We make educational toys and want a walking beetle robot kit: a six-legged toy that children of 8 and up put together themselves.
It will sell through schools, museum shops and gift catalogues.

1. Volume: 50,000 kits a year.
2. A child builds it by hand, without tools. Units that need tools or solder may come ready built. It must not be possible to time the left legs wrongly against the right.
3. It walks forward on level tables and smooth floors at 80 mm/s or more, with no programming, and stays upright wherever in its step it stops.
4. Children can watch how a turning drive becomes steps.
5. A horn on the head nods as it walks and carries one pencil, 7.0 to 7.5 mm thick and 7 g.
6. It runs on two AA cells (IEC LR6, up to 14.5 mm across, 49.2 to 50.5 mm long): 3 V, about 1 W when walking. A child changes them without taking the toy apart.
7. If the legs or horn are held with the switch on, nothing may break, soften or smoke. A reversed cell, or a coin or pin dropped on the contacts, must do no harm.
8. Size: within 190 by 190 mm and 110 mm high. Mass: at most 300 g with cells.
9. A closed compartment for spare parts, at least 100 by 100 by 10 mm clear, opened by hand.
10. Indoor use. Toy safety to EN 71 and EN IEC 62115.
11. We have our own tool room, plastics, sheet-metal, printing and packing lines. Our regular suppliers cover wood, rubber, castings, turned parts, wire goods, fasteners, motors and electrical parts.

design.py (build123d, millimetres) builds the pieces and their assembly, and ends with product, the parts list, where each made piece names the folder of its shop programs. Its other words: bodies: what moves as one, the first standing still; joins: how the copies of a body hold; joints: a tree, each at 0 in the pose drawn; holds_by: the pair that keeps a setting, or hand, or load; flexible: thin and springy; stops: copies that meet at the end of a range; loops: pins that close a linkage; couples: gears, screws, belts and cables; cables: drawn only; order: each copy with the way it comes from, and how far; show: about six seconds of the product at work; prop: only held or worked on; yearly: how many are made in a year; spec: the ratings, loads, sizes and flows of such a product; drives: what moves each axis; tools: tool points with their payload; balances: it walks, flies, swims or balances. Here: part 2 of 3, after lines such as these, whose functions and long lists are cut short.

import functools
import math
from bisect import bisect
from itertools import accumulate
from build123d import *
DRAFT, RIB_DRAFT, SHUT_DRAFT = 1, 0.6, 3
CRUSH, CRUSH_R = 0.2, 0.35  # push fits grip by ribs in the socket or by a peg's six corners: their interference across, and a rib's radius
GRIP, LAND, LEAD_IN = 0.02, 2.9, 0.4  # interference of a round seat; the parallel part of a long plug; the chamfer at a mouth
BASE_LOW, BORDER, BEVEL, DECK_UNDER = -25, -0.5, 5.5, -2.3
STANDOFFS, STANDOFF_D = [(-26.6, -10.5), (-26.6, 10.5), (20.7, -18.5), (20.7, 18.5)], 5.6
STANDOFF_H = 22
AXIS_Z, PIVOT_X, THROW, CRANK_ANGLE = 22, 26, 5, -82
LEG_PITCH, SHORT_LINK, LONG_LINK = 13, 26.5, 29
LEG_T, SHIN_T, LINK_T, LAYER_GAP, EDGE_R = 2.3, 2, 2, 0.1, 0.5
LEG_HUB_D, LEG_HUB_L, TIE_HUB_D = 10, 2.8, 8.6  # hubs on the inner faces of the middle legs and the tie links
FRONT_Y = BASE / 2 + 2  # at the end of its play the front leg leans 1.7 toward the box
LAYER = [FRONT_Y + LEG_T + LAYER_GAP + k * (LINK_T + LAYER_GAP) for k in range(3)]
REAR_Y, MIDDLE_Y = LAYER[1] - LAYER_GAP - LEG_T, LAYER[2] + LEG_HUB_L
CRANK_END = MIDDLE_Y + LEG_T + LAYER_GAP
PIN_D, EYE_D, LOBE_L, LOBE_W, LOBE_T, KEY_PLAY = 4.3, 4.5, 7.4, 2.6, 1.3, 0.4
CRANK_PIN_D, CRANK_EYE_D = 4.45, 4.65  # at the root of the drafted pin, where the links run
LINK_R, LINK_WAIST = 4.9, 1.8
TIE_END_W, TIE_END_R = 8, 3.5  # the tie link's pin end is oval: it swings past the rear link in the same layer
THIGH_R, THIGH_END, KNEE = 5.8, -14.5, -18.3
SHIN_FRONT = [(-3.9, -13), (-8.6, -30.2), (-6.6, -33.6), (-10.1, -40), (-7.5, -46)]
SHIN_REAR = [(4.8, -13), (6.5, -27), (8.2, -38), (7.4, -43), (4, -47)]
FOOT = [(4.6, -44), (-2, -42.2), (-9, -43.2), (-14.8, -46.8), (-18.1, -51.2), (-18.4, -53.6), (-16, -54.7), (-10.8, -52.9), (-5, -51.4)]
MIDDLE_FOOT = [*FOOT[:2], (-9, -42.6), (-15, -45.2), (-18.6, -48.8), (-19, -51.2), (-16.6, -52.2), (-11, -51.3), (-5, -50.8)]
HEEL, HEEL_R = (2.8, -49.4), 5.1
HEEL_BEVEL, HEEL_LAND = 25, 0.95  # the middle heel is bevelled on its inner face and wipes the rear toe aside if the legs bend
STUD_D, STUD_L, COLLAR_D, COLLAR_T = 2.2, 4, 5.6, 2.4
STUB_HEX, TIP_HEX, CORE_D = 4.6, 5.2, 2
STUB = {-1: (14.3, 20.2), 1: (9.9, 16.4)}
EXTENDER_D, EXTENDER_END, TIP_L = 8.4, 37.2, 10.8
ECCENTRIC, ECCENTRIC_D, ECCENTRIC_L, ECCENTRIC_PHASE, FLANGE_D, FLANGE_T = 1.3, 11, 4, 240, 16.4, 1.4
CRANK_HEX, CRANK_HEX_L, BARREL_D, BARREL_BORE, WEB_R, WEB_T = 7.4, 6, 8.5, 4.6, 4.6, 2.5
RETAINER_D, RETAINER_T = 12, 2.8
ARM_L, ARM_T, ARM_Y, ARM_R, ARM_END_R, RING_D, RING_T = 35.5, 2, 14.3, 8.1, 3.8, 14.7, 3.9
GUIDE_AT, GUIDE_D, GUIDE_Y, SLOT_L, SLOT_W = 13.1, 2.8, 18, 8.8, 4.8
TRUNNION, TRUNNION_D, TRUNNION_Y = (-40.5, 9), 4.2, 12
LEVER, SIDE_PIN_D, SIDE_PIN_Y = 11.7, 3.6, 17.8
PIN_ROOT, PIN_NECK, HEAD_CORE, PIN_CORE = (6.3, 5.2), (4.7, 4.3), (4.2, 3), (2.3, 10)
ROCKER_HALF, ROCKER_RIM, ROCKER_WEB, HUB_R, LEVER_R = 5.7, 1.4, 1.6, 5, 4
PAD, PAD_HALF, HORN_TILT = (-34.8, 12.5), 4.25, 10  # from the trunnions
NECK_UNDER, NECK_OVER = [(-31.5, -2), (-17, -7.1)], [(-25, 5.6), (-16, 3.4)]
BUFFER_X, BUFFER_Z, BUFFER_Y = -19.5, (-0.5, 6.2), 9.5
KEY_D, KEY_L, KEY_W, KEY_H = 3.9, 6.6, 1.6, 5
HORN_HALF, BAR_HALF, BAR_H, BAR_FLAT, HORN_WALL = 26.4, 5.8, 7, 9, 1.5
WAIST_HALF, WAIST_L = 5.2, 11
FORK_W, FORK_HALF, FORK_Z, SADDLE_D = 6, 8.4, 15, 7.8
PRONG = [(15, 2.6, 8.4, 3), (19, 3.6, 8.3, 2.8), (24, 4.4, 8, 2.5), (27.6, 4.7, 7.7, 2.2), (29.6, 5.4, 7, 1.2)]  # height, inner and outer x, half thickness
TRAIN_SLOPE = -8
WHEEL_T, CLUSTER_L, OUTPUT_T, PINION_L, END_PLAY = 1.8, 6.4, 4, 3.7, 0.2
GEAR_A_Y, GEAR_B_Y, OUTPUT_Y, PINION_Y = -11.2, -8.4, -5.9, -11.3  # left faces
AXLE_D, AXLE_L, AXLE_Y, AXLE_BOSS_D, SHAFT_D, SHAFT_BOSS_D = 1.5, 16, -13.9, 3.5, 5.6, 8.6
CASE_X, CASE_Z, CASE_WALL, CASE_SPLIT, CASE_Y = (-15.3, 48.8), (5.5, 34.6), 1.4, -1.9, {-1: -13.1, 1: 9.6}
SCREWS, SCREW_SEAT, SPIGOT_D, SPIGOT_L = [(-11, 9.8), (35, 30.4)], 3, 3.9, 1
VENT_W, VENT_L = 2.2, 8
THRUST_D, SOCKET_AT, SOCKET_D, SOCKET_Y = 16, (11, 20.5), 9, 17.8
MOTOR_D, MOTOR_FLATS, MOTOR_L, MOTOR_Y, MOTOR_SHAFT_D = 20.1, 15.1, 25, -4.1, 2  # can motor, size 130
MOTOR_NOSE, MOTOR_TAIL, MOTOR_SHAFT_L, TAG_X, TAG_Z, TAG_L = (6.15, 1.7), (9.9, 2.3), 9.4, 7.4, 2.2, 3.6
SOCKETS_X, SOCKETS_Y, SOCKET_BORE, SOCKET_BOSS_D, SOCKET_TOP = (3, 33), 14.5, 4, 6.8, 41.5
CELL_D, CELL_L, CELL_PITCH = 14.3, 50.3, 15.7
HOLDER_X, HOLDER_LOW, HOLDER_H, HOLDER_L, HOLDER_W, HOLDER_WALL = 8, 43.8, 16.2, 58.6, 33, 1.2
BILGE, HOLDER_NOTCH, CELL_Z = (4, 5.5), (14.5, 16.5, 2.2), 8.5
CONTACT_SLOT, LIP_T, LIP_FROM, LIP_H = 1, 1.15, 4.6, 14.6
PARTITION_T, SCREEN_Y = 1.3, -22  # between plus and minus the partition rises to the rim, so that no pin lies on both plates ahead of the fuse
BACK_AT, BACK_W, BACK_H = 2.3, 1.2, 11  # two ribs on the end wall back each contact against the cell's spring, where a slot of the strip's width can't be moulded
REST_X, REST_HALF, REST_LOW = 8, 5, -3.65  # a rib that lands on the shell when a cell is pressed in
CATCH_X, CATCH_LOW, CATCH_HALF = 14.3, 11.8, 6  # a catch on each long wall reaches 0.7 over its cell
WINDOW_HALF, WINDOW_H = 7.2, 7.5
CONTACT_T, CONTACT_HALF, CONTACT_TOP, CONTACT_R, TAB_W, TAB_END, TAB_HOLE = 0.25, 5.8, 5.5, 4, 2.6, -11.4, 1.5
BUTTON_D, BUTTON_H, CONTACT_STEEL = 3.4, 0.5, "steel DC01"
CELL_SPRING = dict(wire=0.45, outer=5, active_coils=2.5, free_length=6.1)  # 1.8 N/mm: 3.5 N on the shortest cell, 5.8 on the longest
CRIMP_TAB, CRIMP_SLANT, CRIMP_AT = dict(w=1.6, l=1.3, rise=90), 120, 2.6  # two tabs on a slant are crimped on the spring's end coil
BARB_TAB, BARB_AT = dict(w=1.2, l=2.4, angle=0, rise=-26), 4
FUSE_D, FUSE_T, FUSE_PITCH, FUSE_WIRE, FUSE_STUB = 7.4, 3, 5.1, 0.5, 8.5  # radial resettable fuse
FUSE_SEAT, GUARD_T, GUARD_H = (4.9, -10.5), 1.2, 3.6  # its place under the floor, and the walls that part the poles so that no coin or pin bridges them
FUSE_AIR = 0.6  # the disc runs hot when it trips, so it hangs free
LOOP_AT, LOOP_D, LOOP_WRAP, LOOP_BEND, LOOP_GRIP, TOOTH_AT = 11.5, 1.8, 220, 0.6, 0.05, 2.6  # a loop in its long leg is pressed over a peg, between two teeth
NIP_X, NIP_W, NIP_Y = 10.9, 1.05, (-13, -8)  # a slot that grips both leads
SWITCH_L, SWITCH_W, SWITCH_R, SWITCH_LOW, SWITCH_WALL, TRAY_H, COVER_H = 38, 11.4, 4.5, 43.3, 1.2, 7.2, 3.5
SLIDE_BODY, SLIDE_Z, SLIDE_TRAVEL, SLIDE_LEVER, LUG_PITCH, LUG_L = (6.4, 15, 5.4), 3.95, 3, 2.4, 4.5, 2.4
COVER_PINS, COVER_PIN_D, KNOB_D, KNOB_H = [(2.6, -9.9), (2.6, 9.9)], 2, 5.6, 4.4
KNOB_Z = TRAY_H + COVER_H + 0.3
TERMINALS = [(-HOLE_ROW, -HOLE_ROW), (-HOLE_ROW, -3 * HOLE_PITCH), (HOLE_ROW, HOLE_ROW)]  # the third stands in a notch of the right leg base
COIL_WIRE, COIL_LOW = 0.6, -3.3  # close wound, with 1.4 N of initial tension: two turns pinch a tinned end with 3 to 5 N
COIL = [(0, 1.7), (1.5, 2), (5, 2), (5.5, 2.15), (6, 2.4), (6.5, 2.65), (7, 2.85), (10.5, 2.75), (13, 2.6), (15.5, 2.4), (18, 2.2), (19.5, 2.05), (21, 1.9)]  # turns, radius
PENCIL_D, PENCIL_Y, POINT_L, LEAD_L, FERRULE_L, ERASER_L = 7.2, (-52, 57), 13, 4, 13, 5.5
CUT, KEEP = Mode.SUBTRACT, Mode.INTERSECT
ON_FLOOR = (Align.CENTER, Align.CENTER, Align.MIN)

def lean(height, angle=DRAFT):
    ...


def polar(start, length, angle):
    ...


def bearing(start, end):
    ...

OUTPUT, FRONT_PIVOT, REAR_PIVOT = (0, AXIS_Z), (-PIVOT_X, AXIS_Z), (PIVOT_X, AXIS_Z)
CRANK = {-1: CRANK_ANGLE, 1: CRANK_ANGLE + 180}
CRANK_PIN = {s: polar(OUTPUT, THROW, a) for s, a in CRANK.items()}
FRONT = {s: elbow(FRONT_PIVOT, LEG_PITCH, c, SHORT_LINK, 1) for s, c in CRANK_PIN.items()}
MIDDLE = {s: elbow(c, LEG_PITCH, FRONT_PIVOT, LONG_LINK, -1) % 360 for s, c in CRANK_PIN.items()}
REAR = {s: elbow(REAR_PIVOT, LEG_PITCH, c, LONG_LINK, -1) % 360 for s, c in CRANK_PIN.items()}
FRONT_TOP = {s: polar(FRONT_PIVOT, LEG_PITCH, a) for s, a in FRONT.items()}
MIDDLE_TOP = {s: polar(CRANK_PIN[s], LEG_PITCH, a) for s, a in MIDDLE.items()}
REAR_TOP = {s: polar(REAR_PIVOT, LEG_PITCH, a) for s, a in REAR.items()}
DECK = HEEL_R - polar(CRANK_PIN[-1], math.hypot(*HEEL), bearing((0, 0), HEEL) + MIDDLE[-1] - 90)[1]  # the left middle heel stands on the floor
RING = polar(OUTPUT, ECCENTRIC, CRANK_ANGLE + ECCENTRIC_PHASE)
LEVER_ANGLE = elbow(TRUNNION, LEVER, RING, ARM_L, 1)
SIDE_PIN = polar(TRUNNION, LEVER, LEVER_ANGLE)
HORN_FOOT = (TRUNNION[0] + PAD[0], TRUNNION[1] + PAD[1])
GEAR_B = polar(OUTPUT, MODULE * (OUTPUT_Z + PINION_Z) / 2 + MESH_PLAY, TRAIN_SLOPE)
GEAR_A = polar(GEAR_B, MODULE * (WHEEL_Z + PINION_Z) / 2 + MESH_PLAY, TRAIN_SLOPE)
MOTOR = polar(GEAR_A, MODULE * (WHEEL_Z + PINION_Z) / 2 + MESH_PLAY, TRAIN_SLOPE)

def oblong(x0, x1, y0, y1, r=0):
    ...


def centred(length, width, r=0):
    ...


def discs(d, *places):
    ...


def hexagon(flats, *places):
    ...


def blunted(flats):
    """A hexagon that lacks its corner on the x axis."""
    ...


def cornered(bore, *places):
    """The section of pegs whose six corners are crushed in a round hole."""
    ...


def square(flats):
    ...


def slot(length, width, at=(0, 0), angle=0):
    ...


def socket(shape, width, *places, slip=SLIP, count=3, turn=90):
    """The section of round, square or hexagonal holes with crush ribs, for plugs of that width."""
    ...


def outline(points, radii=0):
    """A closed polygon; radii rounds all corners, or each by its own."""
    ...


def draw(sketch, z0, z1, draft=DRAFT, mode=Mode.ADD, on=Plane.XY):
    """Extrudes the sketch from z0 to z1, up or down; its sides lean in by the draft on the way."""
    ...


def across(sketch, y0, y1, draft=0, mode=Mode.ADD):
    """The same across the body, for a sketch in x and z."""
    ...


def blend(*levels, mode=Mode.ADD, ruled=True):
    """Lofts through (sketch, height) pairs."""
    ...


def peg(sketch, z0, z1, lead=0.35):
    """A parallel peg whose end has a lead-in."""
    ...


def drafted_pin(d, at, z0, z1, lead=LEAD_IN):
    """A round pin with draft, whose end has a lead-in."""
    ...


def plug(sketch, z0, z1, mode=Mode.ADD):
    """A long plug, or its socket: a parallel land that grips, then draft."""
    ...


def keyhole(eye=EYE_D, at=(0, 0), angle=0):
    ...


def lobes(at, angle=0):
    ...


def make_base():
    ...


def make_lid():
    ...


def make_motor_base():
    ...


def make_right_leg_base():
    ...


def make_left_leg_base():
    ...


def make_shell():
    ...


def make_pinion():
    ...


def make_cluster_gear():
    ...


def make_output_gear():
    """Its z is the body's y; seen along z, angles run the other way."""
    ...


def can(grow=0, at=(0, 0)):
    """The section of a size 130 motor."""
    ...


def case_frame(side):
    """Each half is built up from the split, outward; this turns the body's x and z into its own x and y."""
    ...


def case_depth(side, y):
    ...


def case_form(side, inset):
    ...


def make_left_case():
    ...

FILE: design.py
def make_right_case():
    own, depth = case_frame(1), lambda y: case_depth(1, y)
    outer = depth(CASE_Y[1])
    floor, screws, cup = outer - CASE_WALL, [own(c) for c in SCREWS], depth(MOTOR_Y + MOTOR_L)
    with BuildPart() as p:
        add(case_form(1, 0))
        add(case_form(1, CASE_WALL), mode=CUT)
        draw(discs(SOCKET_D, own(SOCKET_AT)), outer, depth(SOCKET_Y))
        draw(discs(SOCKET_D - 2.8, own(SOCKET_AT)), depth(SOCKET_Y), outer, mode=CUT)
        draw(discs(SHAFT_BOSS_D + 0.3), floor, depth(OUTPUT_Y + OUTPUT_T + END_PLAY), RIB_DRAFT)
        draw(discs(SHAFT_D + 0.4), 0, outer, RIB_DRAFT, CUT)
        for centre, y in ((GEAR_A, GEAR_A_Y), (GEAR_B, GEAR_B_Y)):
            draw(discs(AXLE_BOSS_D + 0.2, own(centre)), floor, depth(y + CLUSTER_L + END_PLAY), RIB_DRAFT)
            draw(discs(AXLE_D + 0.32, own(centre)), -3, depth(AXLE_Y + AXLE_L + 0.5), RIB_DRAFT, CUT)
            draw(discs(AXLE_D + 0.2 + 2 * LEAD_IN, own(centre)), depth(y + CLUSTER_L + END_PLAY), depth(y + CLUSTER_L + END_PLAY) + 0.8, 30, CUT)
        draw(discs(MOTOR_TAIL[0] + 0.3, own(MOTOR)), cup, cup + 2, 0, CUT)
        x, y = own((MOTOR[0] + TAG_X, MOTOR[1]))
        draw(oblong(x - 0.9, x + 0.9, y - TAG_Z - 1.3, y + TAG_Z + 1.3, 0.6), cup, cup + 2, 0, CUT)  # window for the motor's tags
        draw(slot(VENT_L, VENT_W, own((MOTOR[0] - TAG_X - 0.2, MOTOR[1])), 90), cup, cup + 2, 0, CUT)
        draw(discs(6.6, *screws), floor, 0, RIB_DRAFT)
        peg(discs(SPIGOT_D, *screws), 0, -SPIGOT_L, 0.2)
        draw(discs(1.85, *screws), -SPIGOT_L, floor - 1, RIB_DRAFT, CUT)
    return p.part


def make_motor():
    with BuildPart() as p:
        draw(can(), 0, MOTOR_L, 0)
        draw(discs(MOTOR_NOSE[0]), 0, -MOTOR_NOSE[1], 0)
        draw(discs(MOTOR_TAIL[0]), MOTOR_L, MOTOR_L + MOTOR_TAIL[1], 0)
        for s in (-1, 1):
            draw(oblong(TAG_X - 0.2, TAG_X + 0.2, s * TAG_Z - 0.9, s * TAG_Z + 0.9), MOTOR_L, MOTOR_L + TAG_L, 0)
        draw(discs(13), 2, MOTOR_L - 5, 0, CUT)
        draw(discs(MOTOR_SHAFT_D + 0.06), -MOTOR_NOSE[1], MOTOR_L + 1, 0, CUT)
    return p.part


def make_rotor():
    with BuildPart() as p:
        peg(discs(MOTOR_SHAFT_D), MOTOR_L + 0.8, -MOTOR_SHAFT_L, 0.2)
        draw(discs(12.4), 2.2, MOTOR_L - 5.2, 0)
    return p.part


def make_capacitor():
    """It lies flat on the end of the motor's cup, with its legs bent up along the tags."""
    with BuildPart() as p:
        with Locations((3.2, 0)):
            Cylinder(2.2, 1.6, align=ON_FLOOR)
        fillet(p.edges().filter_by(GeomType.CIRCLE), 0.6)
        for s in (-1, 1):
            draw(discs(0.4, (s * (TAG_Z - 0.6), 0.8)), 0, 2.6, 0, on=Plane.YZ)
            draw(discs(0.5, (0, s * (TAG_Z - 0.6))), 0, 1.9, 0)
    return p.part


def make_axle():
    with BuildPart() as p:
        Cylinder(AXLE_D / 2, AXLE_L, align=ON_FLOOR)
        chamfer(p.edges().filter_by(GeomType.CIRCLE), 0.15)
    return p.part


def make_screw():
    with BuildPart() as p:
        with BuildSketch(Plane.XZ):
            Polygon((0, -9.5), (0.2, -9.5), (1.1, -7.74), (1.1, 0), (2.1, 0), (2.1, 1.06), (1.4, 1.83), (0, 1.83), align=None)
        revolve(axis=Axis.Z)
        draw(centred(2.4, 0.5), 1.83, 0.7, 0, CUT)
        draw(centred(0.5, 2.4), 1.83, 0.7, 0, CUT)
    return p.part


# ---------------------------------------------------------------- shaft line

def hex_socket(flats, depth):
    plug(socket(blunted, flats), 0, depth, CUT)
    draw(blunted(flats + 2 * LEAD_IN), 0, LEAD_IN + 0.15, 45, CUT)


def extender_barrel(side, start):
    """Barrel from start, hexagonal tip with a flared root, socket for the output stub, and the cores between them. At mid-stroke a caught foot bends the tip with 34 MPa."""
    shoulder, stub = EXTENDER_END - STUB[side][0], STUB[side][1] - STUB[side][0] + 0.4
    draw(discs(EXTENDER_D), start, shoulder, RIB_DRAFT)
    plug(blunted(TIP_HEX), shoulder, shoulder + TIP_L)
    draw(blunted(TIP_HEX + 1.6 * LEAD_IN), shoulder, shoulder + LEAD_IN, 45)
    hex_socket(STUB_HEX, stub)
    draw(discs(STUB_HEX - 0.6), stub, shoulder - 2.4, RIB_DRAFT, CUT)
    draw(discs(CORE_D + 0.2), shoulder + TIP_L, shoulder + 0.6, RIB_DRAFT, CUT)


def make_right_extender():
    with BuildPart() as p:
        extender_barrel(1, 0)
    return p.part


def make_left_extender():
    with BuildPart() as p:
        draw(discs(ECCENTRIC_D + 0.1, polar((0, 0), ECCENTRIC, ECCENTRIC_PHASE)), ECCENTRIC_L, 0, RIB_DRAFT)
        peg(discs(FLANGE_D), ECCENTRIC_L, ECCENTRIC_L + FLANGE_T, 0.4)
        extender_barrel(-1, ECCENTRIC_L + FLANGE_T)
        draw(discs(1.7, polar((0, 0), 4.7, ECCENTRIC_PHASE)), 0, ECCENTRIC_L, mode=CUT)
    return p.part


WEB_Z = LAYER[0] - LAYER_GAP - WEB_T - EXTENDER_END


def make_crank():
    end, root = CRANK_END - EXTENDER_END, WEB_Z + WEB_T
    with BuildSketch() as grip:  # the retainer's hexagon, whose corners lie within the barrel
        add(hexagon(CRANK_HEX))
        Circle(BARREL_D / 2 - 0.2, mode=KEEP)
    with BuildPart() as p:
        draw(slot(THROW + 2 * WEB_R, 2 * WEB_R, (THROW / 2, 0)), WEB_Z, root, 0)
        draw(discs(BARREL_D + 0.1), WEB_Z, CRANK_HEX_L, RIB_DRAFT)
        draw(grip.sketch, CRANK_HEX_L, 0, RIB_DRAFT)
        drafted_pin(CRANK_PIN_D, (THROW, 0), root, end, 0.3)
        hex_socket(TIP_HEX, TIP_L + 0.4)
        draw(discs(BARREL_BORE), root, TIP_L + 1.8, RIB_DRAFT, CUT)
        plug(socket(discs, STUD_D, (THROW, 0), slip=-GRIP), end, end - STUD_L - 3, CUT)
    return p.part


def make_retainer():
    with BuildPart() as p:
        Cylinder(RETAINER_D / 2, RETAINER_T, align=ON_FLOOR)
        chamfer(p.edges().filter_by(GeomType.CIRCLE), 0.3)
        draw(socket(hexagon, CRANK_HEX), RETAINER_T, 0, RIB_DRAFT, CUT)
        draw(hexagon(CRANK_HEX + 0.5), RETAINER_T, RETAINER_T - 0.4, 45, CUT)
    return p.part


def make_stud():
    with BuildPart() as p:
        Cylinder(COLLAR_D / 2, COLLAR_T, align=ON_FLOOR)
        fillet(p.edges().filter_by(GeomType.CIRCLE), 0.3)
        peg(discs(STUD_D), 0, -STUD_L)
        peg(discs(STUD_D), COLLAR_T, COLLAR_T + STUD_L)
    return p.part


# ---------------------------------------------------------------- legs and links

def plate(sketch, thickness, edge_r):
    """A flat member about z = 0 with rounded edges."""
    with BuildPart() as p:
        extrude(sketch, thickness / 2, dir=(0, 0, 1), both=True)
        fillet(p.edges().group_by(Axis.Z)[0] + p.edges().group_by(Axis.Z)[-1], edge_r)
    return p.part


def blade(toe):
    """Thigh, shin and foot of a leg, without holes."""
    with BuildSketch() as thigh:
        with BuildLine():
            Line((-THIGH_R, LEG_PITCH), (-THIGH_R, THIGH_END))
            ThreePointArc((-THIGH_R, THIGH_END), (1, KNEE), (THIGH_R, THIGH_END - 2))
            Line((THIGH_R, THIGH_END - 2), (THIGH_R, LEG_PITCH))
            ThreePointArc((THIGH_R, LEG_PITCH), (0, LEG_PITCH + THIGH_R), (-THIGH_R, LEG_PITCH))
        make_face()
        fillet(thigh.vertices().filter_by(lambda v: v.Y < 0), 0.9)
    with BuildSketch() as shin:
        with BuildLine():
            Polyline(SHIN_REAR[0], *SHIN_FRONT, SHIN_REAR[-1])
            Spline(*SHIN_REAR)
        make_face()
        fillet(shin.vertices(), 0.9)
    with BuildSketch() as foot:
        with BuildLine():
            sole = Spline(*toe, *[polar(HEEL, HEEL_R, a) for a in (240, 275, 310, 345, 380)], periodic=True, mode=Mode.PRIVATE).edge()
            add([sole.trim(a, b) for a, b in ((0, 0.45), (0.45, 0.8), (0.8, 1))])
        make_face()
    with BuildPart() as p:
        add(plate(thigh.sketch, LEG_T, EDGE_R))
        add(plate(shin.sketch, SHIN_T, EDGE_R))
        add(plate(foot.sketch, LEG_T, EDGE_R))
    return p.part


def leg_eyes(eye):
    with BuildSketch() as s:
        add([keyhole(eye), keyhole(eye, (0, LEG_PITCH), 90)])
    return s.sketch


def make_leg():
    with BuildPart() as p:
        add(blade(FOOT))
        draw(leg_eyes(EYE_D), -LEG_T, LEG_T, 0, CUT)
    return p.part


def make_left_middle_leg():
    x, y, r = *HEEL, HEEL_R + 0.15
    rim, land = outline([(-40, y - r), (x + r - 0.15, y - r), (x + r + 2.5, 30), (-40, 30)], [0, r, 0, 0]), LEG_T / 2 - HEEL_LAND
    with BuildPart(mode=Mode.PRIVATE) as bevelled:
        draw(rim, land, LEG_T, 0)
        draw(rim, land, -LEG_T / 2 - 0.2, 90 - HEEL_BEVEL)
    with BuildPart() as p:
        add(blade(MIDDLE_FOOT))
        add(bevelled.part, mode=KEEP)
        draw(discs(LEG_HUB_D, (0, 0), (0, LEG_PITCH)), -LEG_T / 2, -LEG_T / 2 - LEG_HUB_L)
        draw(leg_eyes(EYE_D + lean(LEG_T + LEG_HUB_L, RIB_DRAFT)), -LEG_T / 2 - LEG_HUB_L, LEG_T / 2, RIB_DRAFT, CUT)
    return p.part


def make_right_middle_leg():
    with BuildPart() as p:
        add(make_left_middle_leg())
        mirror(about=Plane.XY, mode=Mode.REPLACE)
    return p.part


HEAD_Z = LINK_T / 2 + LEG_T + 2 * LAYER_GAP  # underside of the lobes
TIE_HEAD_Z = HEAD_Z + LEG_HUB_L


def lobe_windows(length, head):
    """The openings through which the mould forms the underside of the lobes."""
    spread = 2 * lean(head - LINK_T / 2, SHUT_DRAFT) + 0.02
    finger = slot(LOBE_L + spread, LOBE_W + spread, (length, 0))
    with BuildPart() as p:
        draw(finger, LINK_T / 2, head, SHUT_DRAFT)
        draw(finger, LINK_T / 2, -LINK_T / 2, -RIB_DRAFT)
        draw(discs(PIN_D, (length, 0)), -LINK_T / 2, head, 0, CUT)
    return p.part


def link(length, eye, head, oval=False):
    flank, neck = 60, 10.5
    with BuildSketch() as s:
        with BuildLine():
            for way in (-1, 1):
                points = [polar((0, 0), LINK_R, way * flank), (neck, way * (LINK_WAIST + 0.25)), (length / 2, way * LINK_WAIST)]
                points += [(length - x, y) for x, y in points[1::-1]]
                Spline(*points, tangents=[polar((0, 0), 1, way * (flank - 90)), polar((0, 0), 1, way * (90 - flank))])
            ThreePointArc(polar((0, 0), LINK_R, flank), (-LINK_R, 0), polar((0, 0), LINK_R, -flank))
            ThreePointArc(polar((length, 0), LINK_R, 180 - flank), (length + LINK_R, 0), polar((length, 0), LINK_R, 180 + flank))
        make_face()
        if oval:
            for way in (-1, 1):
                add(oblong(length / 2, length + LINK_R, way * TIE_END_W / 2, way * 2 * LINK_R), mode=CUT)
            fillet(s.vertices().filter_by(lambda v: v.X > length / 2), TIE_END_R)
    with BuildPart() as p:
        add(plate(s.sketch, LINK_T, EDGE_R - 0.1))
        draw(keyhole(eye), -LINK_T, LINK_T, 0, CUT)
        add(lobe_windows(length, head), mode=CUT)
        draw(discs(PIN_D, (length, 0)), LINK_T / 2, head, 0)
        peg(lobes((length, 0)), head, head + LOBE_T, 0.4)
        for face, depth in ((-LINK_T / 2, 0.8), (head + LOBE_T, -0.5)):  # a dimple in each end of the pin
            draw(discs(1.2, (length, 0)), face, face + depth, 10, CUT)
    return p.part


def make_short_link():
    return link(SHORT_LINK, CRANK_EYE_D, HEAD_Z)


def make_long_link():
    return link(LONG_LINK, CRANK_EYE_D, HEAD_Z)


def make_tie_link():
    """Its hub bridges the short link's layer and holds the front leg square against its post."""
    with BuildSketch() as hub:
        Circle(TIE_HUB_D / 2)
        Circle(EYE_D / 2, mode=CUT)
        Rectangle(2 * TIE_HUB_D, LOBE_W + KEY_PLAY, mode=CUT)
    with BuildPart() as p:
        add(link(LONG_LINK, EYE_D, TIE_HEAD_Z, oval=True))
        draw(hub.sketch, -LINK_T / 2, -LINK_T / 2 - (LAYER[1] - LAYER[0]), 0)
    return p.part


# ---------------------------------------------------------------- horn drive

def make_pivot_arm():
    flank = 90 - math.degrees(math.asin((ARM_R - ARM_END_R) / ARM_L))
    with BuildPart() as p:
        with BuildSketch():
            Circle(ARM_R)
            with Locations((ARM_L, 0)):
                Circle(ARM_END_R)
            Polygon(polar((0, 0), ARM_R, -flank), polar((ARM_L, 0), ARM_END_R, -flank), polar((ARM_L, 0), ARM_END_R, flank), polar((0, 0), ARM_R, flank), align=None)
        extrude(amount=ARM_T)
        draw(discs(RING_D), ARM_T, RING_T)
        draw(discs(ECCENTRIC_D + 0.35), RING_T, 0, RIB_DRAFT, CUT)
        draw(slot(SLOT_L, SLOT_W, (GUIDE_AT, 0)), 0, ARM_T, 0, CUT)
        draw(discs(SIDE_PIN_D + 0.25, (ARM_L, 0)), 0, ARM_T, 0, CUT)
    return p.part


def rocker_profile():
    """Neck, hub and lever, about the trunnions."""
    pin = polar((0, 0), LEVER, LEVER_ANGLE)
    toe, heel = polar(PAD, -PAD_HALF, HORN_TILT), polar(PAD, PAD_HALF, HORN_TILT)
    hub_in, hub_out = polar((0, 0), HUB_R, -83), polar((0, 0), HUB_R, LEVER_ANGLE - 85)
    back, front = polar(pin, LEVER_R, LEVER_ANGLE - 85), polar(pin, LEVER_R, LEVER_ANGLE + 85)
    throat = (-4.2, 4.2)
    with BuildSketch() as s:
        with BuildLine():
            Line(heel, toe)
            ThreePointArc(toe, *NECK_UNDER)
            Line(NECK_UNDER[1], hub_in)
            ThreePointArc(hub_in, polar((0, 0), HUB_R, -45), hub_out)
            Line(hub_out, back)
            ThreePointArc(back, polar(pin, LEVER_R, LEVER_ANGLE), front)
            Polyline(front, throat, NECK_OVER[1])
            ThreePointArc(NECK_OVER[1], NECK_OVER[0], heel)
        make_face()
    return s.sketch


def pin_section(length, width):
    """A section of the side pin's stem, drawn out toward the tail."""
    x, y = polar((0, 0), LEVER, LEVER_ANGLE)
    return slot(length, width, (x + (length - width) / 2, y))


PIN_CORE_AT = polar((0.4, 0), LEVER, LEVER_ANGLE)


def make_rocker():
    pin = polar((0, 0), LEVER, LEVER_ANGLE)
    with BuildSketch() as pocket:
        add(rocker_profile())
        offset(amount=-ROCKER_RIM)
    pad = Plane((*PAD, 0), x_dir=(*polar((0, 0), 1, HORN_TILT), 0), z_dir=(*polar((0, 0), 1, HORN_TILT + 90), 0))
    with BuildPart() as p:
        for s in (-1, 1):
            draw(rocker_profile(), 0, s * ROCKER_HALF)
            draw(pocket.sketch, s * ROCKER_HALF, s * ROCKER_WEB / 2, mode=CUT)
            draw(discs(TRUNNION_D + 0.1), 0, s * TRUNNION_Y, RIB_DRAFT)
            draw(oblong(0, HUB_R - 0.6, -0.7, 0.7), 0, s * ROCKER_HALF)  # ties the trunnion to the rim
            draw(oblong(BUFFER_X - 0.75, BUFFER_X + 0.75, *BUFFER_Z), 0, s * BUFFER_Y)
        draw(discs(2 * LEVER_R - 1, pin), 0, ROCKER_HALF)
        flare = (PIN_ROOT[0] + 0.3, PIN_ROOT[1] + 0.3)
        blend((pin_section(*flare), ROCKER_HALF), (pin_section(*PIN_ROOT), ROCKER_HALF + 0.4), (pin_section(*PIN_NECK), ARM_Y - 0.3))
        drafted_pin(SIDE_PIN_D + 0.05, pin, ARM_Y - 0.3, SIDE_PIN_Y)
        draw(discs(HEAD_CORE[0], pin), -ROCKER_WEB / 2, HEAD_CORE[1], mode=CUT)
        draw(discs(PIN_CORE[0], PIN_CORE_AT), HEAD_CORE[1], PIN_CORE[1], mode=CUT)
        # keyed peg of the horn
        draw(discs(KEY_D), -0.5, KEY_H - 0.4, 0, on=pad)
        draw(discs(KEY_D), KEY_H - 0.4, KEY_H, 40, on=pad)
        draw(outline([(-KEY_W / 2, 0), (-KEY_W / 2 + 0.05, -KEY_L / 2), (KEY_W / 2 - 0.05, -KEY_L / 2), (KEY_W / 2, 0), (KEY_W / 2 - 0.05, KEY_L / 2), (-KEY_W / 2 + 0.05, KEY_L / 2)]), -0.5, KEY_H - 0.6, 0, on=pad)
    return p.part


def horn_sweep(drop, reach=HORN_HALF + 1, low=-1):
    """Seen from the front: all that lies more than drop beneath the top of the bar."""
    knee, level, top = HORN_HALF - FORK_W, BAR_H - drop, FORK_Z - drop
    shift = 0.5 * drop
    with BuildSketch() as s:
        with BuildLine():
            Polyline((knee + shift, top), (reach, top), (reach, low), (0, low), (0, level), (BAR_FLAT + shift, level))
            TangentArc((BAR_FLAT + shift, level), (knee + shift, top), tangent=(1, 0))
        make_face()
        mirror(about=Plane.YZ)
    return s.sketch


def make_horn():
    fork_y = HORN_HALF - FORK_W / 2
    with BuildPart() as prong:
        blend(*[(oblong(x0, x1, fork_y - half, fork_y + half, min(x1 - x0, 2 * half) * 0.3), z) for z, x0, x1, half in PRONG], ruled=False)
        mirror(about=Plane.YZ)
        mirror(about=Plane.XZ)
    with BuildPart() as channel:
        draw(centred(2 * (BAR_HALF - HORN_WALL), 3 * HORN_HALF), 0, FORK_Z)
        draw(horn_sweep(HORN_WALL + 0.2), -10, 10, 0, KEEP, Plane.YZ)
        for s in (-1, 1):
            draw(oblong(s * (WAIST_HALF - HORN_WALL + 0.2), s * BAR_HALF, -WAIST_L / 2 - 1, WAIST_L / 2 + 1), BAR_H, -0.5, mode=CUT)
    with BuildPart() as p:
        draw(centred(2 * BAR_HALF + 0.3, 2 * HORN_HALF - 2), FORK_Z, 0)
        for s in (-1, 1):
            blend((oblong(-BAR_HALF - 0.1, BAR_HALF + 0.1, s * (fork_y - FORK_W / 2 + 0.3), s * (HORN_HALF - 0.3), 0.8), 0), (oblong(-FORK_HALF, FORK_HALF, s * (fork_y - FORK_W / 2), s * HORN_HALF, 0.8), FORK_Z))
        draw(horn_sweep(0), -10, 10, 0, KEEP, Plane.YZ)
        with BuildSketch(Plane.YZ):  # the keel rises toward the forks
            add(outline([(-HORN_HALF - 0.2, FORK_Z + 14), (-HORN_HALF - 0.2, 4.6), (-BAR_FLAT - 2, 0), (BAR_FLAT + 2, 0), (HORN_HALF + 0.2, 4.6), (HORN_HALF + 0.2, FORK_Z + 14)], [0, 7, 20, 20, 7, 0]))
        extrude(amount=10, both=True, mode=KEEP)
        add(channel.part, mode=CUT)
        for s in (-1, 1):  # the bar's waist
            draw(outline([(s * x, k * y) for x, y, k in ((WAIST_HALF, WAIST_L / 2, -1), (WAIST_HALF, WAIST_L / 2, 1), (WAIST_HALF + 2, WAIST_L / 2 + 2.5, 1), (WAIST_HALF + 2, WAIST_L / 2 + 2.5, -1))]),
                 0, BAR_H + 1, mode=CUT)
        add(prong.part)
        r = SADDLE_D / 2
        across(outline([(-r + 0.1, FORK_Z + 0.02), (r - 0.1, FORK_Z + 0.02), (r + 0.4, FORK_Z + 16), (-r - 0.4, FORK_Z + 16)], [r - 0.1, r - 0.1, 0, 0]), -HORN_HALF - 1, HORN_HALF + 1, mode=CUT)
        # split socket for the rocker's keyed peg
        draw(discs(KEY_L - 0.2), BAR_H - 1, 0, RIB_DRAFT)
        plug(socket(discs, KEY_D, slip=-GRIP, count=4, turn=45), 0, BAR_H, CUT)
        draw(centred(KEY_W + 0.2, KEY_L + 0.6), 0, BAR_H, RIB_DRAFT, CUT)
    return p.part


# ---------------------------------------------------------------- battery holder and switch

BAY_HALF = HOLDER_L / 2 - HOLDER_WALL - lean(HOLDER_H - HOLDER_WALL, RIB_DRAFT)  # half the inner length, at the floor
LIP_Y = BAY_HALF - CONTACT_SLOT


def holder_form(inset):
    half, (cut_x, cut_z) = HOLDER_W / 2, BILGE
    with BuildPart() as p:
        draw(centred(HOLDER_W - 2 * inset, HOLDER_L - 2 * inset, 1.5 - inset), HOLDER_H, inset, RIB_DRAFT)
        with BuildSketch(Plane.XZ):
            Polygon((cut_x - half, 0), (half - cut_x, 0), (half + 3 * cut_x, 4 * cut_z), (-half - 3 * cut_x, 4 * cut_z), align=None)
            if inset:
                offset(amount=-inset, kind=Kind.INTERSECTION)
        extrude(amount=HOLDER_L, both=True, mode=KEEP)
    return p.part


def holder_notch():
    low, high, depth = HOLDER_NOTCH
    with BuildPart() as p:
        draw(outline([(-low, HOLDER_H - depth), (low, HOLDER_H - depth), (high, HOLDER_H), (-high, HOLDER_H)]), -60, 60, 0, on=Plane.YZ)
    return p.part


def catch_windows():
    """The openings in the bilges through which the mould forms the underside of the catches."""
    inner, wall = CATCH_X - 0.05, HOLDER_W / 2 - HOLDER_WALL
    foot = inner - lean(CATCH_LOW, SHUT_DRAFT)
    with BuildPart() as p:
        draw(oblong(wall - BILGE[0], HOLDER_W, -WINDOW_HALF, WINDOW_HALF), 0, WINDOW_H, SHUT_DRAFT)
        blend(*[(oblong(foot + lean(z, SHUT_DRAFT), outer, lean(z, SHUT_DRAFT) - WINDOW_HALF, WINDOW_HALF - lean(z, SHUT_DRAFT)), z) for z, outer in ((WINDOW_H, wall + 0.1), (CATCH_LOW, wall + 0.03))])
        mirror(about=Plane.YZ)
    return p.part


LOOP_R = (LOOP_D + FUSE_WIRE) / 2
LOOP_SIDE, LOOP_HALF = polar((LOOP_BEND, 0), LOOP_R + LOOP_BEND, 180 - LOOP_WRAP / 2)  # the peg's centre from where the leg leaves its line


def fuse_guard():
    """Under the floor: the wall between the poles, the wall between the fuse's legs, the seat of its long leg and the slot for the leads."""
    x, y = FUSE_SEAT
    clear, jaw = y - FUSE_D / 2 - 2 * FUSE_AIR, NIP_W / 2 + GUARD_T - 0.15
    leg, bed = x + FUSE_PITCH / 2, FUSE_AIR + (FUSE_T - FUSE_WIRE) / 2
    tip = -bed - 2 * FUSE_WIRE
    with BuildPart() as p:
        draw(oblong(-GUARD_T / 2, GUARD_T / 2, -HOLDER_L / 2 + 0.4, clear), 0, -GUARD_H, RIB_DRAFT)
        draw(oblong(x - GUARD_T / 2, x + GUARD_T / 2, y - FUSE_STUB - 2, clear), 0, -GUARD_H, RIB_DRAFT)
        peg(discs(LOOP_D + 2 * LOOP_GRIP, (leg + LOOP_SIDE, y - LOOP_AT)), 0, tip)
        for tooth in (y - LOOP_AT - TOOTH_AT, y - LOOP_AT + TOOTH_AT):
            span, back = (tooth - GUARD_T / 2, tooth + GUARD_T / 2), leg + FUSE_WIRE / 2 + GUARD_T
            draw(oblong(leg - FUSE_WIRE, back, *span), 0, -bed, 0)
            peg(oblong(leg + FUSE_WIRE / 2 - LOOP_GRIP, back, *span), -bed, tip)
        draw(oblong(NIP_X - jaw, NIP_X + jaw, *NIP_Y), 0, -GUARD_H, RIB_DRAFT)
        draw(oblong(NIP_X - NIP_W / 2, NIP_X + NIP_W / 2, NIP_Y[0] - 1, NIP_Y[1] + 1), -GUARD_H, 0, 0, CUT)
    return p.part

def contact_backs():
    """The ribs behind the contacts: a ramp leads each plate in, and their feet wedge it against the lips."""
    face, wall = LIP_Y + CONTACT_T - CRUSH / 2, HOLDER_L / 2 - HOLDER_WALL / 2
    with BuildPart() as p:
        for x in (way * CELL_PITCH / 2 + s * BACK_AT for way in (-1, 1) for s in (-1, 1)):
            draw(oblong(x - BACK_W / 2, x + BACK_W / 2, face, wall), HOLDER_WALL, LIP_H, RIB_DRAFT)
        draw(outline([(face, BACK_H), (wall, LIP_H), (face, LIP_H)]), -HOLDER_W / 2, HOLDER_W / 2, 0, CUT, Plane.YZ)
        mirror(about=Plane.XZ)
    return p.part


def shell_pegs(x, floor, low):
    """Two hollow pegs with shoulders, for a pair of the shell's sockets."""
    places, drop = [(x, s * SOCKETS_Y) for s in (-1, 1)], SOCKET_TOP - low
    draw(discs(SOCKET_BORE + 2, *places), 0, drop)
    peg(discs(SOCKET_BORE, *places), drop, drop - 3.3)
    draw(discs(CORE_D - 0.2, *places), floor, drop - 2.2, RIB_DRAFT, CUT)


def make_holder():
    half, bay = HOLDER_W / 2, CELL_PITCH / 2
    with BuildPart() as ribs:
        for s in (-1, 1):
            draw(oblong(LIP_FROM - bay, bay - LIP_FROM, s * LIP_Y, s * (LIP_Y - LIP_T - 0.15)), HOLDER_WALL, LIP_H, RIB_DRAFT)
            for way in (-1, 1):
                draw(oblong(way * (bay + LIP_FROM), way * (half + 1), s * LIP_Y, s * (LIP_Y - LIP_T - 0.15)), HOLDER_WALL, LIP_H, RIB_DRAFT)
        for end, top in ((LIP_Y - 0.5, LIP_H - 0.6), (SCREEN_Y, HOLDER_H)):
            draw(oblong(-PARTITION_T / 2, PARTITION_T / 2, -HOLDER_L / 2, end), HOLDER_WALL, top, RIB_DRAFT)
        add(holder_form(HOLDER_WALL / 2), mode=KEEP)
    with BuildPart() as p:
        add(holder_form(0))
        for s in (-1, 1):
            for way in (-1, 1):  # feet
                draw(oblong(way * (half - 4.3), way * (half - 2.9), s * 18.5, s * (HOLDER_L / 2 - 0.4)), 3.5, -0.8)
        add(holder_form(HOLDER_WALL), mode=CUT)
        add(holder_notch(), mode=CUT)
        add(ribs.part)
        add(contact_backs())
        for s in (-1, 1):
            wall, top = half - HOLDER_WALL, HOLDER_H - HOLDER_NOTCH[2]
            across(outline([(s * x, z) for x, z in ((CATCH_X, CATCH_LOW), (wall + 0.3, CATCH_LOW), (wall + 0.3, top), (wall - 0.1, top), (CATCH_X, CATCH_LOW + 0.7))]), -CATCH_HALF, CATCH_HALF)
        add(catch_windows(), mode=CUT)
        add(fuse_guard())
        for s in (-1, 1):
            for way in (-1, 1):  # slits for the contacts' tabs
                draw(oblong(way * bay - TAB_W / 2 - 0.1, way * bay + TAB_W / 2 + 0.1, s * (LIP_Y - 0.2), s * (LIP_Y + 0.9)), HOLDER_WALL, 0, 0, CUT)
        draw(oblong(REST_X - 0.65, REST_X + 0.65, -REST_HALF, REST_HALF), 0, REST_LOW)
        shell_pegs(SOCKETS_X[0] - HOLDER_X, HOLDER_WALL, HOLDER_LOW)
    return p.part


def contact_cells(button, spring):
    return sorted(x for x in (button, spring) if x is not None)


def contact_outline(tab_end, button, spring):
    """Corners as x, y and radius, at the height of the cells' axes; a tab stands under each cell."""
    cells, low = contact_cells(button, spring), HOLDER_WALL - CELL_Z + 0.1
    half = cells[-1] + CONTACT_HALF
    tabs = [(x + s * TAB_W / 2, y, r) for x in cells for s, y, r in ((-1, low, 0.3), (-1, tab_end, 0.8), (1, tab_end, 0.8), (1, low, 0.3))]
    return [(-half, CONTACT_TOP, 1), (-half, low, CONTACT_R), *tabs, (half, low, CONTACT_R), (half, CONTACT_TOP, 1)]


def contact_hole(tab_end):
    """The solder eye of a long tab, or the bridge's locating hole."""
    return (0, TAB_END + 1.25 if tab_end == TAB_END else CONTACT_TOP - 2)


def lance(w, l, at, angle, rise):
    """A tab cut on three sides and turned out of the strip about its root."""
    place = Pos(*at) * Rot(0, 0, angle)
    draw(centred(w + 0.04, l + 0.02).moved(place * Pos(0, 0.01)), 0, CONTACT_T, 0, CUT)
    draw(oblong(-w / 2, w / 2, -0.04, l), -CONTACT_T / 2, CONTACT_T / 2, 0, on=Plane(place * Pos(0, -l / 2, CONTACT_T / 2) * Rot(rise, 0, 0)))


def contact_barbs(button, spring):
    """The lances that hold a contact in its slot."""
    return [dict(BARB_TAB, at=(x + s * BARB_AT, 0)) for x in contact_cells(button, spring) for s in (-1, 1)]


def contact_crimps(spring):
    """The tabs that clasp the end coil of the spring, if the contact has one."""
    return [] if spring is None else [dict(CRIMP_TAB, at=polar((spring, 0), CRIMP_AT - CRIMP_TAB["l"] / 2, a), angle=a + 90) for a in (CRIMP_SLANT, CRIMP_SLANT + 180)]


CONTACTS = {"plus": (TAB_END, 0, None), "minus": (TAB_END, None, 0), "bridge": (-CELL_Z - 0.4, CELL_PITCH / 2, -CELL_PITCH / 2)}  # end of the tabs, x of the button, x of the spring


def contact(tab_end, button, spring):
    corners = contact_outline(tab_end, button, spring)
    with BuildPart() as p:
        draw(outline([c[:2] for c in corners], [c[2] for c in corners]), 0, CONTACT_T, 0)
        draw(discs(TAB_HOLE, contact_hole(tab_end)), 0, CONTACT_T, 0, CUT)
        if button is not None:
            draw(discs(BUTTON_D + 2 * BUTTON_H, (button, 0)), CONTACT_T, CONTACT_T + BUTTON_H, 45)
            draw(discs(BUTTON_D + 2 * BUTTON_H, (button, 0)), 0, BUTTON_H, 45, CUT)
        for form in contact_barbs(button, spring) + contact_crimps(spring):
            lance(**form)
    return p.part


def make_plus_contact():
    return contact(*CONTACTS["plus"])


def make_minus_contact():
    return contact(*CONTACTS["minus"])


def make_bridge_contact():
    return contact(*CONTACTS["bridge"])


CELL_PLUS = LIP_Y - BUTTON_H - lean(CELL_Z - HOLDER_WALL, RIB_DRAFT)
CELL_GAP = 2 * CELL_PLUS + BUTTON_H - CELL_L  # between a cell's minus end and its contact


def make_cell_spring():
    with BuildPart() as p:
        Cylinder(CELL_SPRING["outer"] / 2, CELL_GAP, align=ON_FLOOR)
        Cylinder(CELL_SPRING["outer"] / 2 - CELL_SPRING["wire"], CELL_GAP, align=ON_FLOOR, mode=CUT)
    return p.part


def make_cell():
    with BuildPart() as p:
        Cylinder(CELL_D / 2, CELL_L - 1.2, align=ON_FLOOR)
        chamfer(p.edges().filter_by(GeomType.CIRCLE), 0.45)
        Cylinder(2.55, CELL_L, align=ON_FLOOR)
    return p.part


def make_fuse():
    reach = LIP_Y + FUSE_SEAT[1] - FUSE_WIRE / 2
    leg = FUSE_PITCH / 2
    with BuildPart() as p:
        Cylinder(FUSE_D / 2, FUSE_T)
        fillet(p.edges().filter_by(GeomType.CIRCLE), 0.8)
        across(discs(FUSE_WIRE, (-leg, 0)), 0, -FUSE_STUB)
        with BuildLine():
            path = Line((leg, 0), (leg, LOOP_HALF - LOOP_AT))
            for radius, turn in ((LOOP_BEND, LOOP_WRAP / 2), (LOOP_R, -LOOP_WRAP), (LOOP_BEND, LOOP_WRAP / 2)):
                path = JernArc(path @ 1, path % 1, radius, turn)
            Line(path @ 1, (leg, -reach))
        with BuildSketch(Plane.XZ), Locations((leg, 0)):
            Circle(FUSE_WIRE / 2)
        sweep()
        draw(discs(FUSE_WIRE + 0.02, (-reach, 0)), FUSE_PITCH / 2 - FUSE_WIRE, FUSE_PITCH / 2 + 1.7, 0, on=Plane.YZ)  # the long leg's end is bent to lie on the tab
    return p.part


def switch_outline(inset):
    return centred(SWITCH_W - 2 * inset, SWITCH_L - 2 * inset, SWITCH_R - inset)


def lead_notches():
    with BuildPart() as p:
        across(outline([(-2.5, 0), (-0.5, 0), (-0.65, 1.8), (-2.35, 1.8)], [0, 0, 0.6, 0.6]), -60, 60)
    return p.part


def make_switch_case():
    with BuildPart() as p:
        draw(switch_outline(0), TRAY_H, 0)
        for s in (-1, 1):  # ribs down the flanks
            for y in (-11, -7.5, 7.5, 11):
                draw(oblong(s * (SWITCH_W / 2 - 0.5), s * (SWITCH_W / 2 + 0.5), y - 0.7, y + 0.7), TRAY_H, 0)
        draw(switch_outline(SWITCH_WALL), TRAY_H, SWITCH_WALL, mode=CUT)
        for s in (-1, 1):  # ledges and cheeks that seat the slide switch
            for y in (-5.5, 5.5):
                draw(oblong(s * 2.5, s * (SWITCH_W / 2 - 0.5), y - 0.65, y + 0.65), SWITCH_WALL, SLIDE_Z)
                draw(oblong(s * (SLIDE_BODY[0] / 2 + 0.15), s * (SWITCH_W / 2 - 0.5), y - 0.55, y + 0.55), SLIDE_Z, TRAY_H)
        draw(discs(4.5, *COVER_PINS), SWITCH_WALL, TRAY_H)
        plug(discs(COVER_PIN_D, *COVER_PINS), TRAY_H, SWITCH_WALL + 1, CUT)
        shell_pegs(0, SWITCH_WALL, SWITCH_LOW)
    return p.part


def make_switch_cover():
    with BuildPart() as p:
        draw(switch_outline(0), 0, COVER_H)
        fillet(p.edges().group_by(Axis.Z)[-1], 0.9)
        draw(switch_outline(SWITCH_WALL), 0, COVER_H - SWITCH_WALL, mode=CUT)
        draw(discs(4.2, *COVER_PINS), COVER_H - SWITCH_WALL, 0)
        peg(cornered(COVER_PIN_D, *COVER_PINS), 0, -3)
        draw(centred(SLIDE_LEVER + 0.8, SLIDE_LEVER + SLIDE_TRAVEL + 1, 0.3), 0, COVER_H, 0, CUT)
        draw(discs(4, *COVER_PINS), COVER_H, COVER_H + 0.4)
        draw(discs(2.2, *COVER_PINS), COVER_H + 0.4, COVER_H - 1.6, mode=CUT)
        add(lead_notches(), mode=CUT)
    return p.part


def make_knob():
    with BuildPart() as p:
        draw(discs(KNOB_D), 0, KNOB_H)
        fillet(p.edges().group_by(Axis.Z)[-1], 0.6)
        draw(discs(1.6), KNOB_H, KNOB_H - 0.3, 30, CUT)
        draw(socket(square, SLIDE_LEVER, count=4), 0, LAND, 0, CUT)
        draw(square(SLIDE_LEVER + 0.5), 0, 0.4, 45, CUT)
    return p.part


def make_slide_switch():
    width, length, height = SLIDE_BODY
    with BuildPart() as p:
        Box(width, length, height, align=ON_FLOOR)
        draw(centred(4.2, 7 + SLIDE_TRAVEL), 1.5, height - 0.5, 0, CUT)
        draw(centred(SLIDE_LEVER + 0.2, SLIDE_LEVER + SLIDE_TRAVEL + 0.4), height - 0.5, height, 0, CUT)
        for k in (-1, 0, 1):
            draw(oblong(-0.8, 0.8, k * LUG_PITCH - 0.2, k * LUG_PITCH + 0.2), 0, -LUG_L, 0)
    return p.part


def make_slider():
    with BuildPart() as p:
        draw(centred(4.1, 7), 1.55, SLIDE_BODY[2] - 0.55, 0)
        draw(centred(SLIDE_LEVER, SLIDE_LEVER), 2, KNOB_Z + LAND - SLIDE_Z, 0)
    return p.part


def coil_point(turns):
    """Each stretch of the coil is a plain helix of an odd number of half turns, from one radius to the next."""
    (t0, r0), (t1, r1) = next(pair for pair in zip(COIL, COIL[1:]) if turns <= pair[1][0])
    return (*polar(polar((0, 0), (r0 - r1) / 2, 360 * t0), (r0 + r1) / 2, 360 * turns), COIL_LOW + turns * COIL_WIRE)


def make_terminal():
    """A coil with a waist that grips in the deck, a shoulder, and a cone whose turns pinch the leads."""
    with BuildPart() as p:
        with BuildLine() as path:
            Spline(*[coil_point(k / 8) for k in range(8 * COIL[-1][0] + 1)])
        with BuildSketch(Plane(path.line @ 0, z_dir=path.line % 0)):
            Circle(COIL_WIRE / 2 - 0.001)  # a hair thin, so that turns which touch stay two faces
        sweep(is_frenet=True)
    return p.part


# ---------------------------------------------------------------- pencil

PENCIL_L = PENCIL_Y[1] - PENCIL_Y[0]
LEAD_BASE_D = PENCIL_D * LEAD_L / (POINT_L + LEAD_L)


def make_pencil():
    shoulder = PENCIL_L - POINT_L - LEAD_L
    with BuildPart() as p:
        draw(discs(PENCIL_D), ERASER_L + FERRULE_L, shoulder, 0)
        blend((discs(PENCIL_D), shoulder), (discs(LEAD_BASE_D), PENCIL_L - LEAD_L))
    return p.part


def make_pencil_lead():
    with BuildPart() as p:
        blend((discs(LEAD_BASE_D), PENCIL_L - LEAD_L), (discs(0.4), PENCIL_L))
    return p.part


def make_ferrule():
    with BuildPart() as p:
        draw(discs(PENCIL_D + 0.1), ERASER_L, ERASER_L + FERRULE_L, 0)
        for z in (1.2, 2.6, 4, 8.6, 10, 11.4):
            draw(discs(PENCIL_D + 0.5), ERASER_L + z - 0.35, ERASER_L + z + 0.35, 0)
        draw(discs(0.5, *[polar((0, 0), PENCIL_D / 2 - 0.05, a) for a in range(0, 360, 15)]), ERASER_L + 4.9, ERASER_L + 7.7, 0)
    return p.part


def make_eraser():
    with BuildPart() as p:
        Cylinder(PENCIL_D / 2 - 0.1, ERASER_L, align=ON_FLOOR)
        fillet(p.edges().sort_by(Axis.Z)[0], 0.9)
    return p.part


# ---------------------------------------------------------------- assembly

SIDES = (-1, 1)


def on_deck(x=0, y=0, z=0):
    return Pos(x, y, DECK + z)


def crosswise(point, y, angle=0, way=-1):
    """A piece whose z lies across the body toward way, turned by the angle as seen from the left."""
    return on_deck(point[0], y, point[1]) * Location(Plane.XZ) * Rot(0, 0, angle) * Rot(180 * (way > 0), 0, 0)


MID = {"front leg": FRONT_Y + LEG_T / 2, "middle leg": MIDDLE_Y + LEG_T / 2, "rear leg": REAR_Y + LEG_T / 2,
       "front link": LAYER[0] + LINK_T / 2, "tie link": LAYER[1] + LINK_T / 2, "rear link": LAYER[1] + LINK_T / 2}  # middle planes


def contact_place(x, end):
    """Against the lips at one end of the holder, facing the cells."""
    return on_deck(HOLDER_X + x, end * LIP_Y, HOLDER_LOW + HOLDER_WALL) * Rot(0, 0, 180 * (end < 0)) * Rot(90 + RIB_DRAFT, 0, 0) * Pos(0, CELL_Z - HOLDER_WALL, -CONTACT_T)


HORN_PLACE = on_deck(HORN_FOOT[0], 0, HORN_FOOT[1]) * Rot(0, -HORN_TILT, 0)
PENCIL_AT = polar(HORN_FOOT, FORK_Z + PENCIL_D / 2 + 0.03, 90 + HORN_TILT)
FUSE_AT = (HOLDER_X + FUSE_SEAT[0], FUSE_SEAT[1], HOLDER_LOW - FUSE_AIR - FUSE_T / 2)
SWITCH_X, SLIDE_LOW = SOCKETS_X[1], SWITCH_LOW + SLIDE_Z

if __name__ == "__main__":
    leg, short_link, long_link, stud, crank, retainer = make_leg(), make_short_link(), make_long_link(), make_stud(), make_crank(), make_retainer()
    cluster, axle, screw, cell, terminal = make_cluster_gear(), make_axle(), make_screw(), make_cell(), make_terminal()
    tie_link, cell_spring = make_tie_link(), make_cell_spring()
    pencil_place = crosswise(PENCIL_AT, PENCIL_Y[0], way=1)
    assembly = Compound(children=[
        on_deck() * make_base(),  # Base box-1
        on_deck(z=BASE_LOW) * make_lid(),  # Base lid-1
        on_deck() * make_motor_base(),  # Motor base-1
        on_deck() * make_left_leg_base(),  # Left leg base-1
        on_deck() * make_right_leg_base(),  # Right leg base-1
        on_deck() * make_shell(),  # Shell-1
        crosswise(OUTPUT, CASE_SPLIT) * make_left_case(),  # Left gear case-1
        crosswise(OUTPUT, CASE_SPLIT, 180, 1) * make_right_case(),  # Right gear case-1
        crosswise(MOTOR, MOTOR_Y, way=1) * make_motor(),  # Motor-1
        crosswise(MOTOR, MOTOR_Y, way=1) * make_rotor(),  # Motor rotor-1
        crosswise((MOTOR[0] + TAG_X + 0.44, MOTOR[1]), MOTOR_Y + MOTOR_L + END_PLAY + CASE_WALL + 0.1, way=1) * make_capacitor(),  # Capacitor-1
        crosswise(MOTOR, PINION_Y, TRAIN_SLOPE, 1) * make_pinion(),  # Motor pinion-1
        *[crosswise(c, y, TRAIN_SLOPE, 1) * cluster for c, y in ((GEAR_A, GEAR_A_Y), (GEAR_B, GEAR_B_Y))],  # Cluster gear
        *[crosswise(c, AXLE_Y, way=1) * axle for c in (GEAR_A, GEAR_B)],  # Gear pin
        crosswise(OUTPUT, 0, CRANK_ANGLE, 1) * make_output_gear(),  # Output gear-1
        *[crosswise(c, CASE_SPLIT - SCREW_SEAT) * screw for c in SCREWS],  # Case screw
        crosswise(OUTPUT, -STUB[-1][0], CRANK_ANGLE) * make_left_extender(),  # Left extender-1
        crosswise(OUTPUT, STUB[1][0], CRANK[1], 1) * make_right_extender(),  # Right extender-1
        *[crosswise(OUTPUT, s * EXTENDER_END, CRANK[s], s) * crank for s in SIDES],  # Crank
        *[crosswise(OUTPUT, s * (EXTENDER_END + CRANK_HEX_L - RETAINER_T), CRANK[s], s) * retainer for s in SIDES],  # Retainer
        crosswise(RING, -ARM_Y, bearing(RING, SIDE_PIN)) * make_pivot_arm(),  # Pivot arm-1
        crosswise(TRUNNION, 0) * make_rocker(),  # Rocker-1
        HORN_PLACE * make_horn(),  # Horn-1
        *[crosswise(FRONT_PIVOT, s * MID["front leg"], FRONT[s] - 90) * leg for s in SIDES],  # Leg
        *[crosswise(REAR_PIVOT, s * MID["rear leg"], REAR[s] - 90) * leg for s in SIDES],  # Leg
        crosswise(CRANK_PIN[-1], -MID["middle leg"], MIDDLE[-1] - 90) * make_left_middle_leg(),  # Left middle leg-1
        crosswise(CRANK_PIN[1], MID["middle leg"], MIDDLE[1] - 90) * make_right_middle_leg(),  # Right middle leg-1
        *[crosswise(CRANK_PIN[s], s * MID["front link"], bearing(CRANK_PIN[s], FRONT_TOP[s]), -s) * short_link for s in SIDES],  # Short link
        *[crosswise(FRONT_PIVOT, s * MID["tie link"], bearing(FRONT_PIVOT, MIDDLE_TOP[s]), s) * tie_link for s in SIDES],  # Tie link
        *[crosswise(CRANK_PIN[s], s * MID["rear link"], bearing(CRANK_PIN[s], REAR_TOP[s]), -s) * long_link for s in SIDES],  # Long link
        *[on_deck(x, y, STANDOFF_H) * stud for x, y in STANDOFFS],  # Stud
        *[crosswise(CRANK_PIN[s], s * CRANK_END, way=s) * stud for s in SIDES],  # Stud
        on_deck(HOLDER_X, 0, HOLDER_LOW) * make_holder(),  # Battery holder-1
        contact_place(-CELL_PITCH / 2, -1) * make_plus_contact(),  # Plus contact-1
        contact_place(CELL_PITCH / 2, -1) * make_minus_contact(),  # Minus contact-1
        contact_place(0, 1) * make_bridge_contact(),  # Bridge contact-1
        *[contact_place(-s * CELL_PITCH / 2, s) * Pos(0, 0, CONTACT_T) * cell_spring for s in SIDES],  # Cell spring
        on_deck(*FUSE_AT) * make_fuse(),  # Fuse-1
        *[crosswise((HOLDER_X + s * CELL_PITCH / 2, HOLDER_LOW + HOLDER_WALL + CELL_D / 2), s * (CELL_PLUS - CELL_L), way=s) * cell for s in SIDES],  # Cell
        on_deck(SWITCH_X, 0, SWITCH_LOW) * make_switch_case(),  # Switch case-1
        on_deck(SWITCH_X, 0, SWITCH_LOW + TRAY_H) * make_switch_cover(),  # Switch cover-1
        on_deck(SWITCH_X, 0, SLIDE_LOW) * make_slide_switch(),  # Slide switch-1
        on_deck(SWITCH_X, SLIDE_TRAVEL / 2, SLIDE_LOW) * make_slider(),  # Switch slider-1
        on_deck(SWITCH_X, SLIDE_TRAVEL / 2, SWITCH_LOW + KNOB_Z) * make_knob(),  # Switch knob-1
        *[on_deck(x, y) * terminal for x, y in TERMINALS],  # Spring terminal
        pencil_place * make_pencil(),  # Pencil-1
        pencil_place * make_pencil_lead(),  # Pencil lead-1
        pencil_place * make_ferrule(),  # Pencil ferrule-1
        pencil_place * make_eraser(),  # Pencil eraser-1
    ])


def at(point, y):
    return [point[0], y, DECK + point[1]]


def moulded(folder, material, finish):
    return {"folder": folder, "material": material, "finish": finish}


RED, GREY, BLACK, WHITE = "#e2261c translucent plastic", "#b4b7c0 plastic", "#25282b plastic", "white plastic"
MOTOR_NAME = "brushed DC motor, size 130, 3 V 1.5 W, 8000 rpm, 5 mNm stall"
SWITCH_NAME = "slide switch SPDT with detent, 6 V 2 A"
PENCIL_NAME = "HB pencil with eraser, 7 mm"
ACROSS = [0, -1, 0]
HAND = {-1: "left", 1: "right"}
NUMBER = {-1: 1, 1: 2}


def hinge(name, on, moves, point, y, **more):
    return {"name": name, "type": "hinge", "on": on, "moves": moves, "at": at(point, y), "axis": ACROSS, **more}


def side_bodies(s):
    n, hand = NUMBER[s], HAND[s]
    return {f"{hand} front leg": [f"Leg-{n}"], f"{hand} middle leg": [f"{hand.title()} middle leg-1"], f"{hand} rear leg": [f"Leg-{n + 2}"],
            f"{hand} front link": [f"Short link-{n}"], f"{hand} tie link": [f"Tie link-{n}"], f"{hand} rear link": [f"Long link-{n}"]}


def side_joints(s):
    hand = HAND[s]
    return [hinge(f"{hand} {part}", on, f"{hand} {part}", point, s * MID[part]) for part, on, point in (
        ("front leg", "frame", FRONT_PIVOT), ("rear leg", "frame", REAR_PIVOT), ("tie link", "frame", FRONT_PIVOT),
        ("front link", "shaft", CRANK_PIN[s]), ("rear link", "shaft", CRANK_PIN[s]), ("middle leg", "shaft", CRANK_PIN[s]))]


def side_loops(s):
    hand = HAND[s]
    return [{"between": [f"{hand} {leg} leg", f"{hand} {link} link"], "at": at(top[s], s * MID[f"{leg} leg"]), "axis": ACROSS}
            for leg, link, top in (("front", "front", FRONT_TOP), ("rear", "rear", REAR_TOP), ("middle", "tie", MIDDLE_TOP))]


def bayonet(copy, point, s, angle):
    """Pushed over a lobed head with its keyhole in line, then turned."""
    return {"put": [copy], "turn": {"at": at(point, 0), "axis": ACROSS, "angle": angle}, "from": [0, s, 0], "travel": 20}


def side_steps(s):
    """Each side is built on its leg base while the crank can still slide in its support: drawn back, the pin lets a link or the middle leg be turned home, and then enters its eye."""
    n, hand = NUMBER[s], HAND[s].title()
    crank_in = {"aside": {f"Crank-{n}": [0, -s * (CRANK_END - LAYER[0] + 0.5), 0]}}
    return [{"put": [f"{hand} leg base-1"]},
            {"put": [f"Crank-{n}"], "from": [0, s, 0], "travel": 40},
            bayonet(f"Leg-{n}", FRONT_PIVOT, s, -FRONT[s]),
            bayonet(f"Leg-{n + 2}", REAR_PIVOT, s, 180 - REAR[s]),
            bayonet(f"Short link-{n}", FRONT_TOP[s], s, FRONT[s] - bearing(FRONT_TOP[s], CRANK_PIN[s])) | crank_in,
            bayonet(f"Long link-{n}", REAR_TOP[s], s, REAR[s] - bearing(REAR_TOP[s], CRANK_PIN[s]) % 360) | crank_in,
            bayonet(f"Tie link-{n}", FRONT_PIVOT, s, 90 - bearing(FRONT_PIVOT, MIDDLE_TOP[s])),
            bayonet(f"{hand} middle leg-1", MIDDLE_TOP[s], s, bearing(MIDDLE_TOP[s], FRONT_PIVOT) % 360 - MIDDLE[s]) | crank_in,
            {"put": [f"Stud-{n + 4}"], "from": [0, s, 0], "travel": 10},
            {"put": [f"Retainer-{n}"], "from": [0, -s, 0], "travel": 10}]
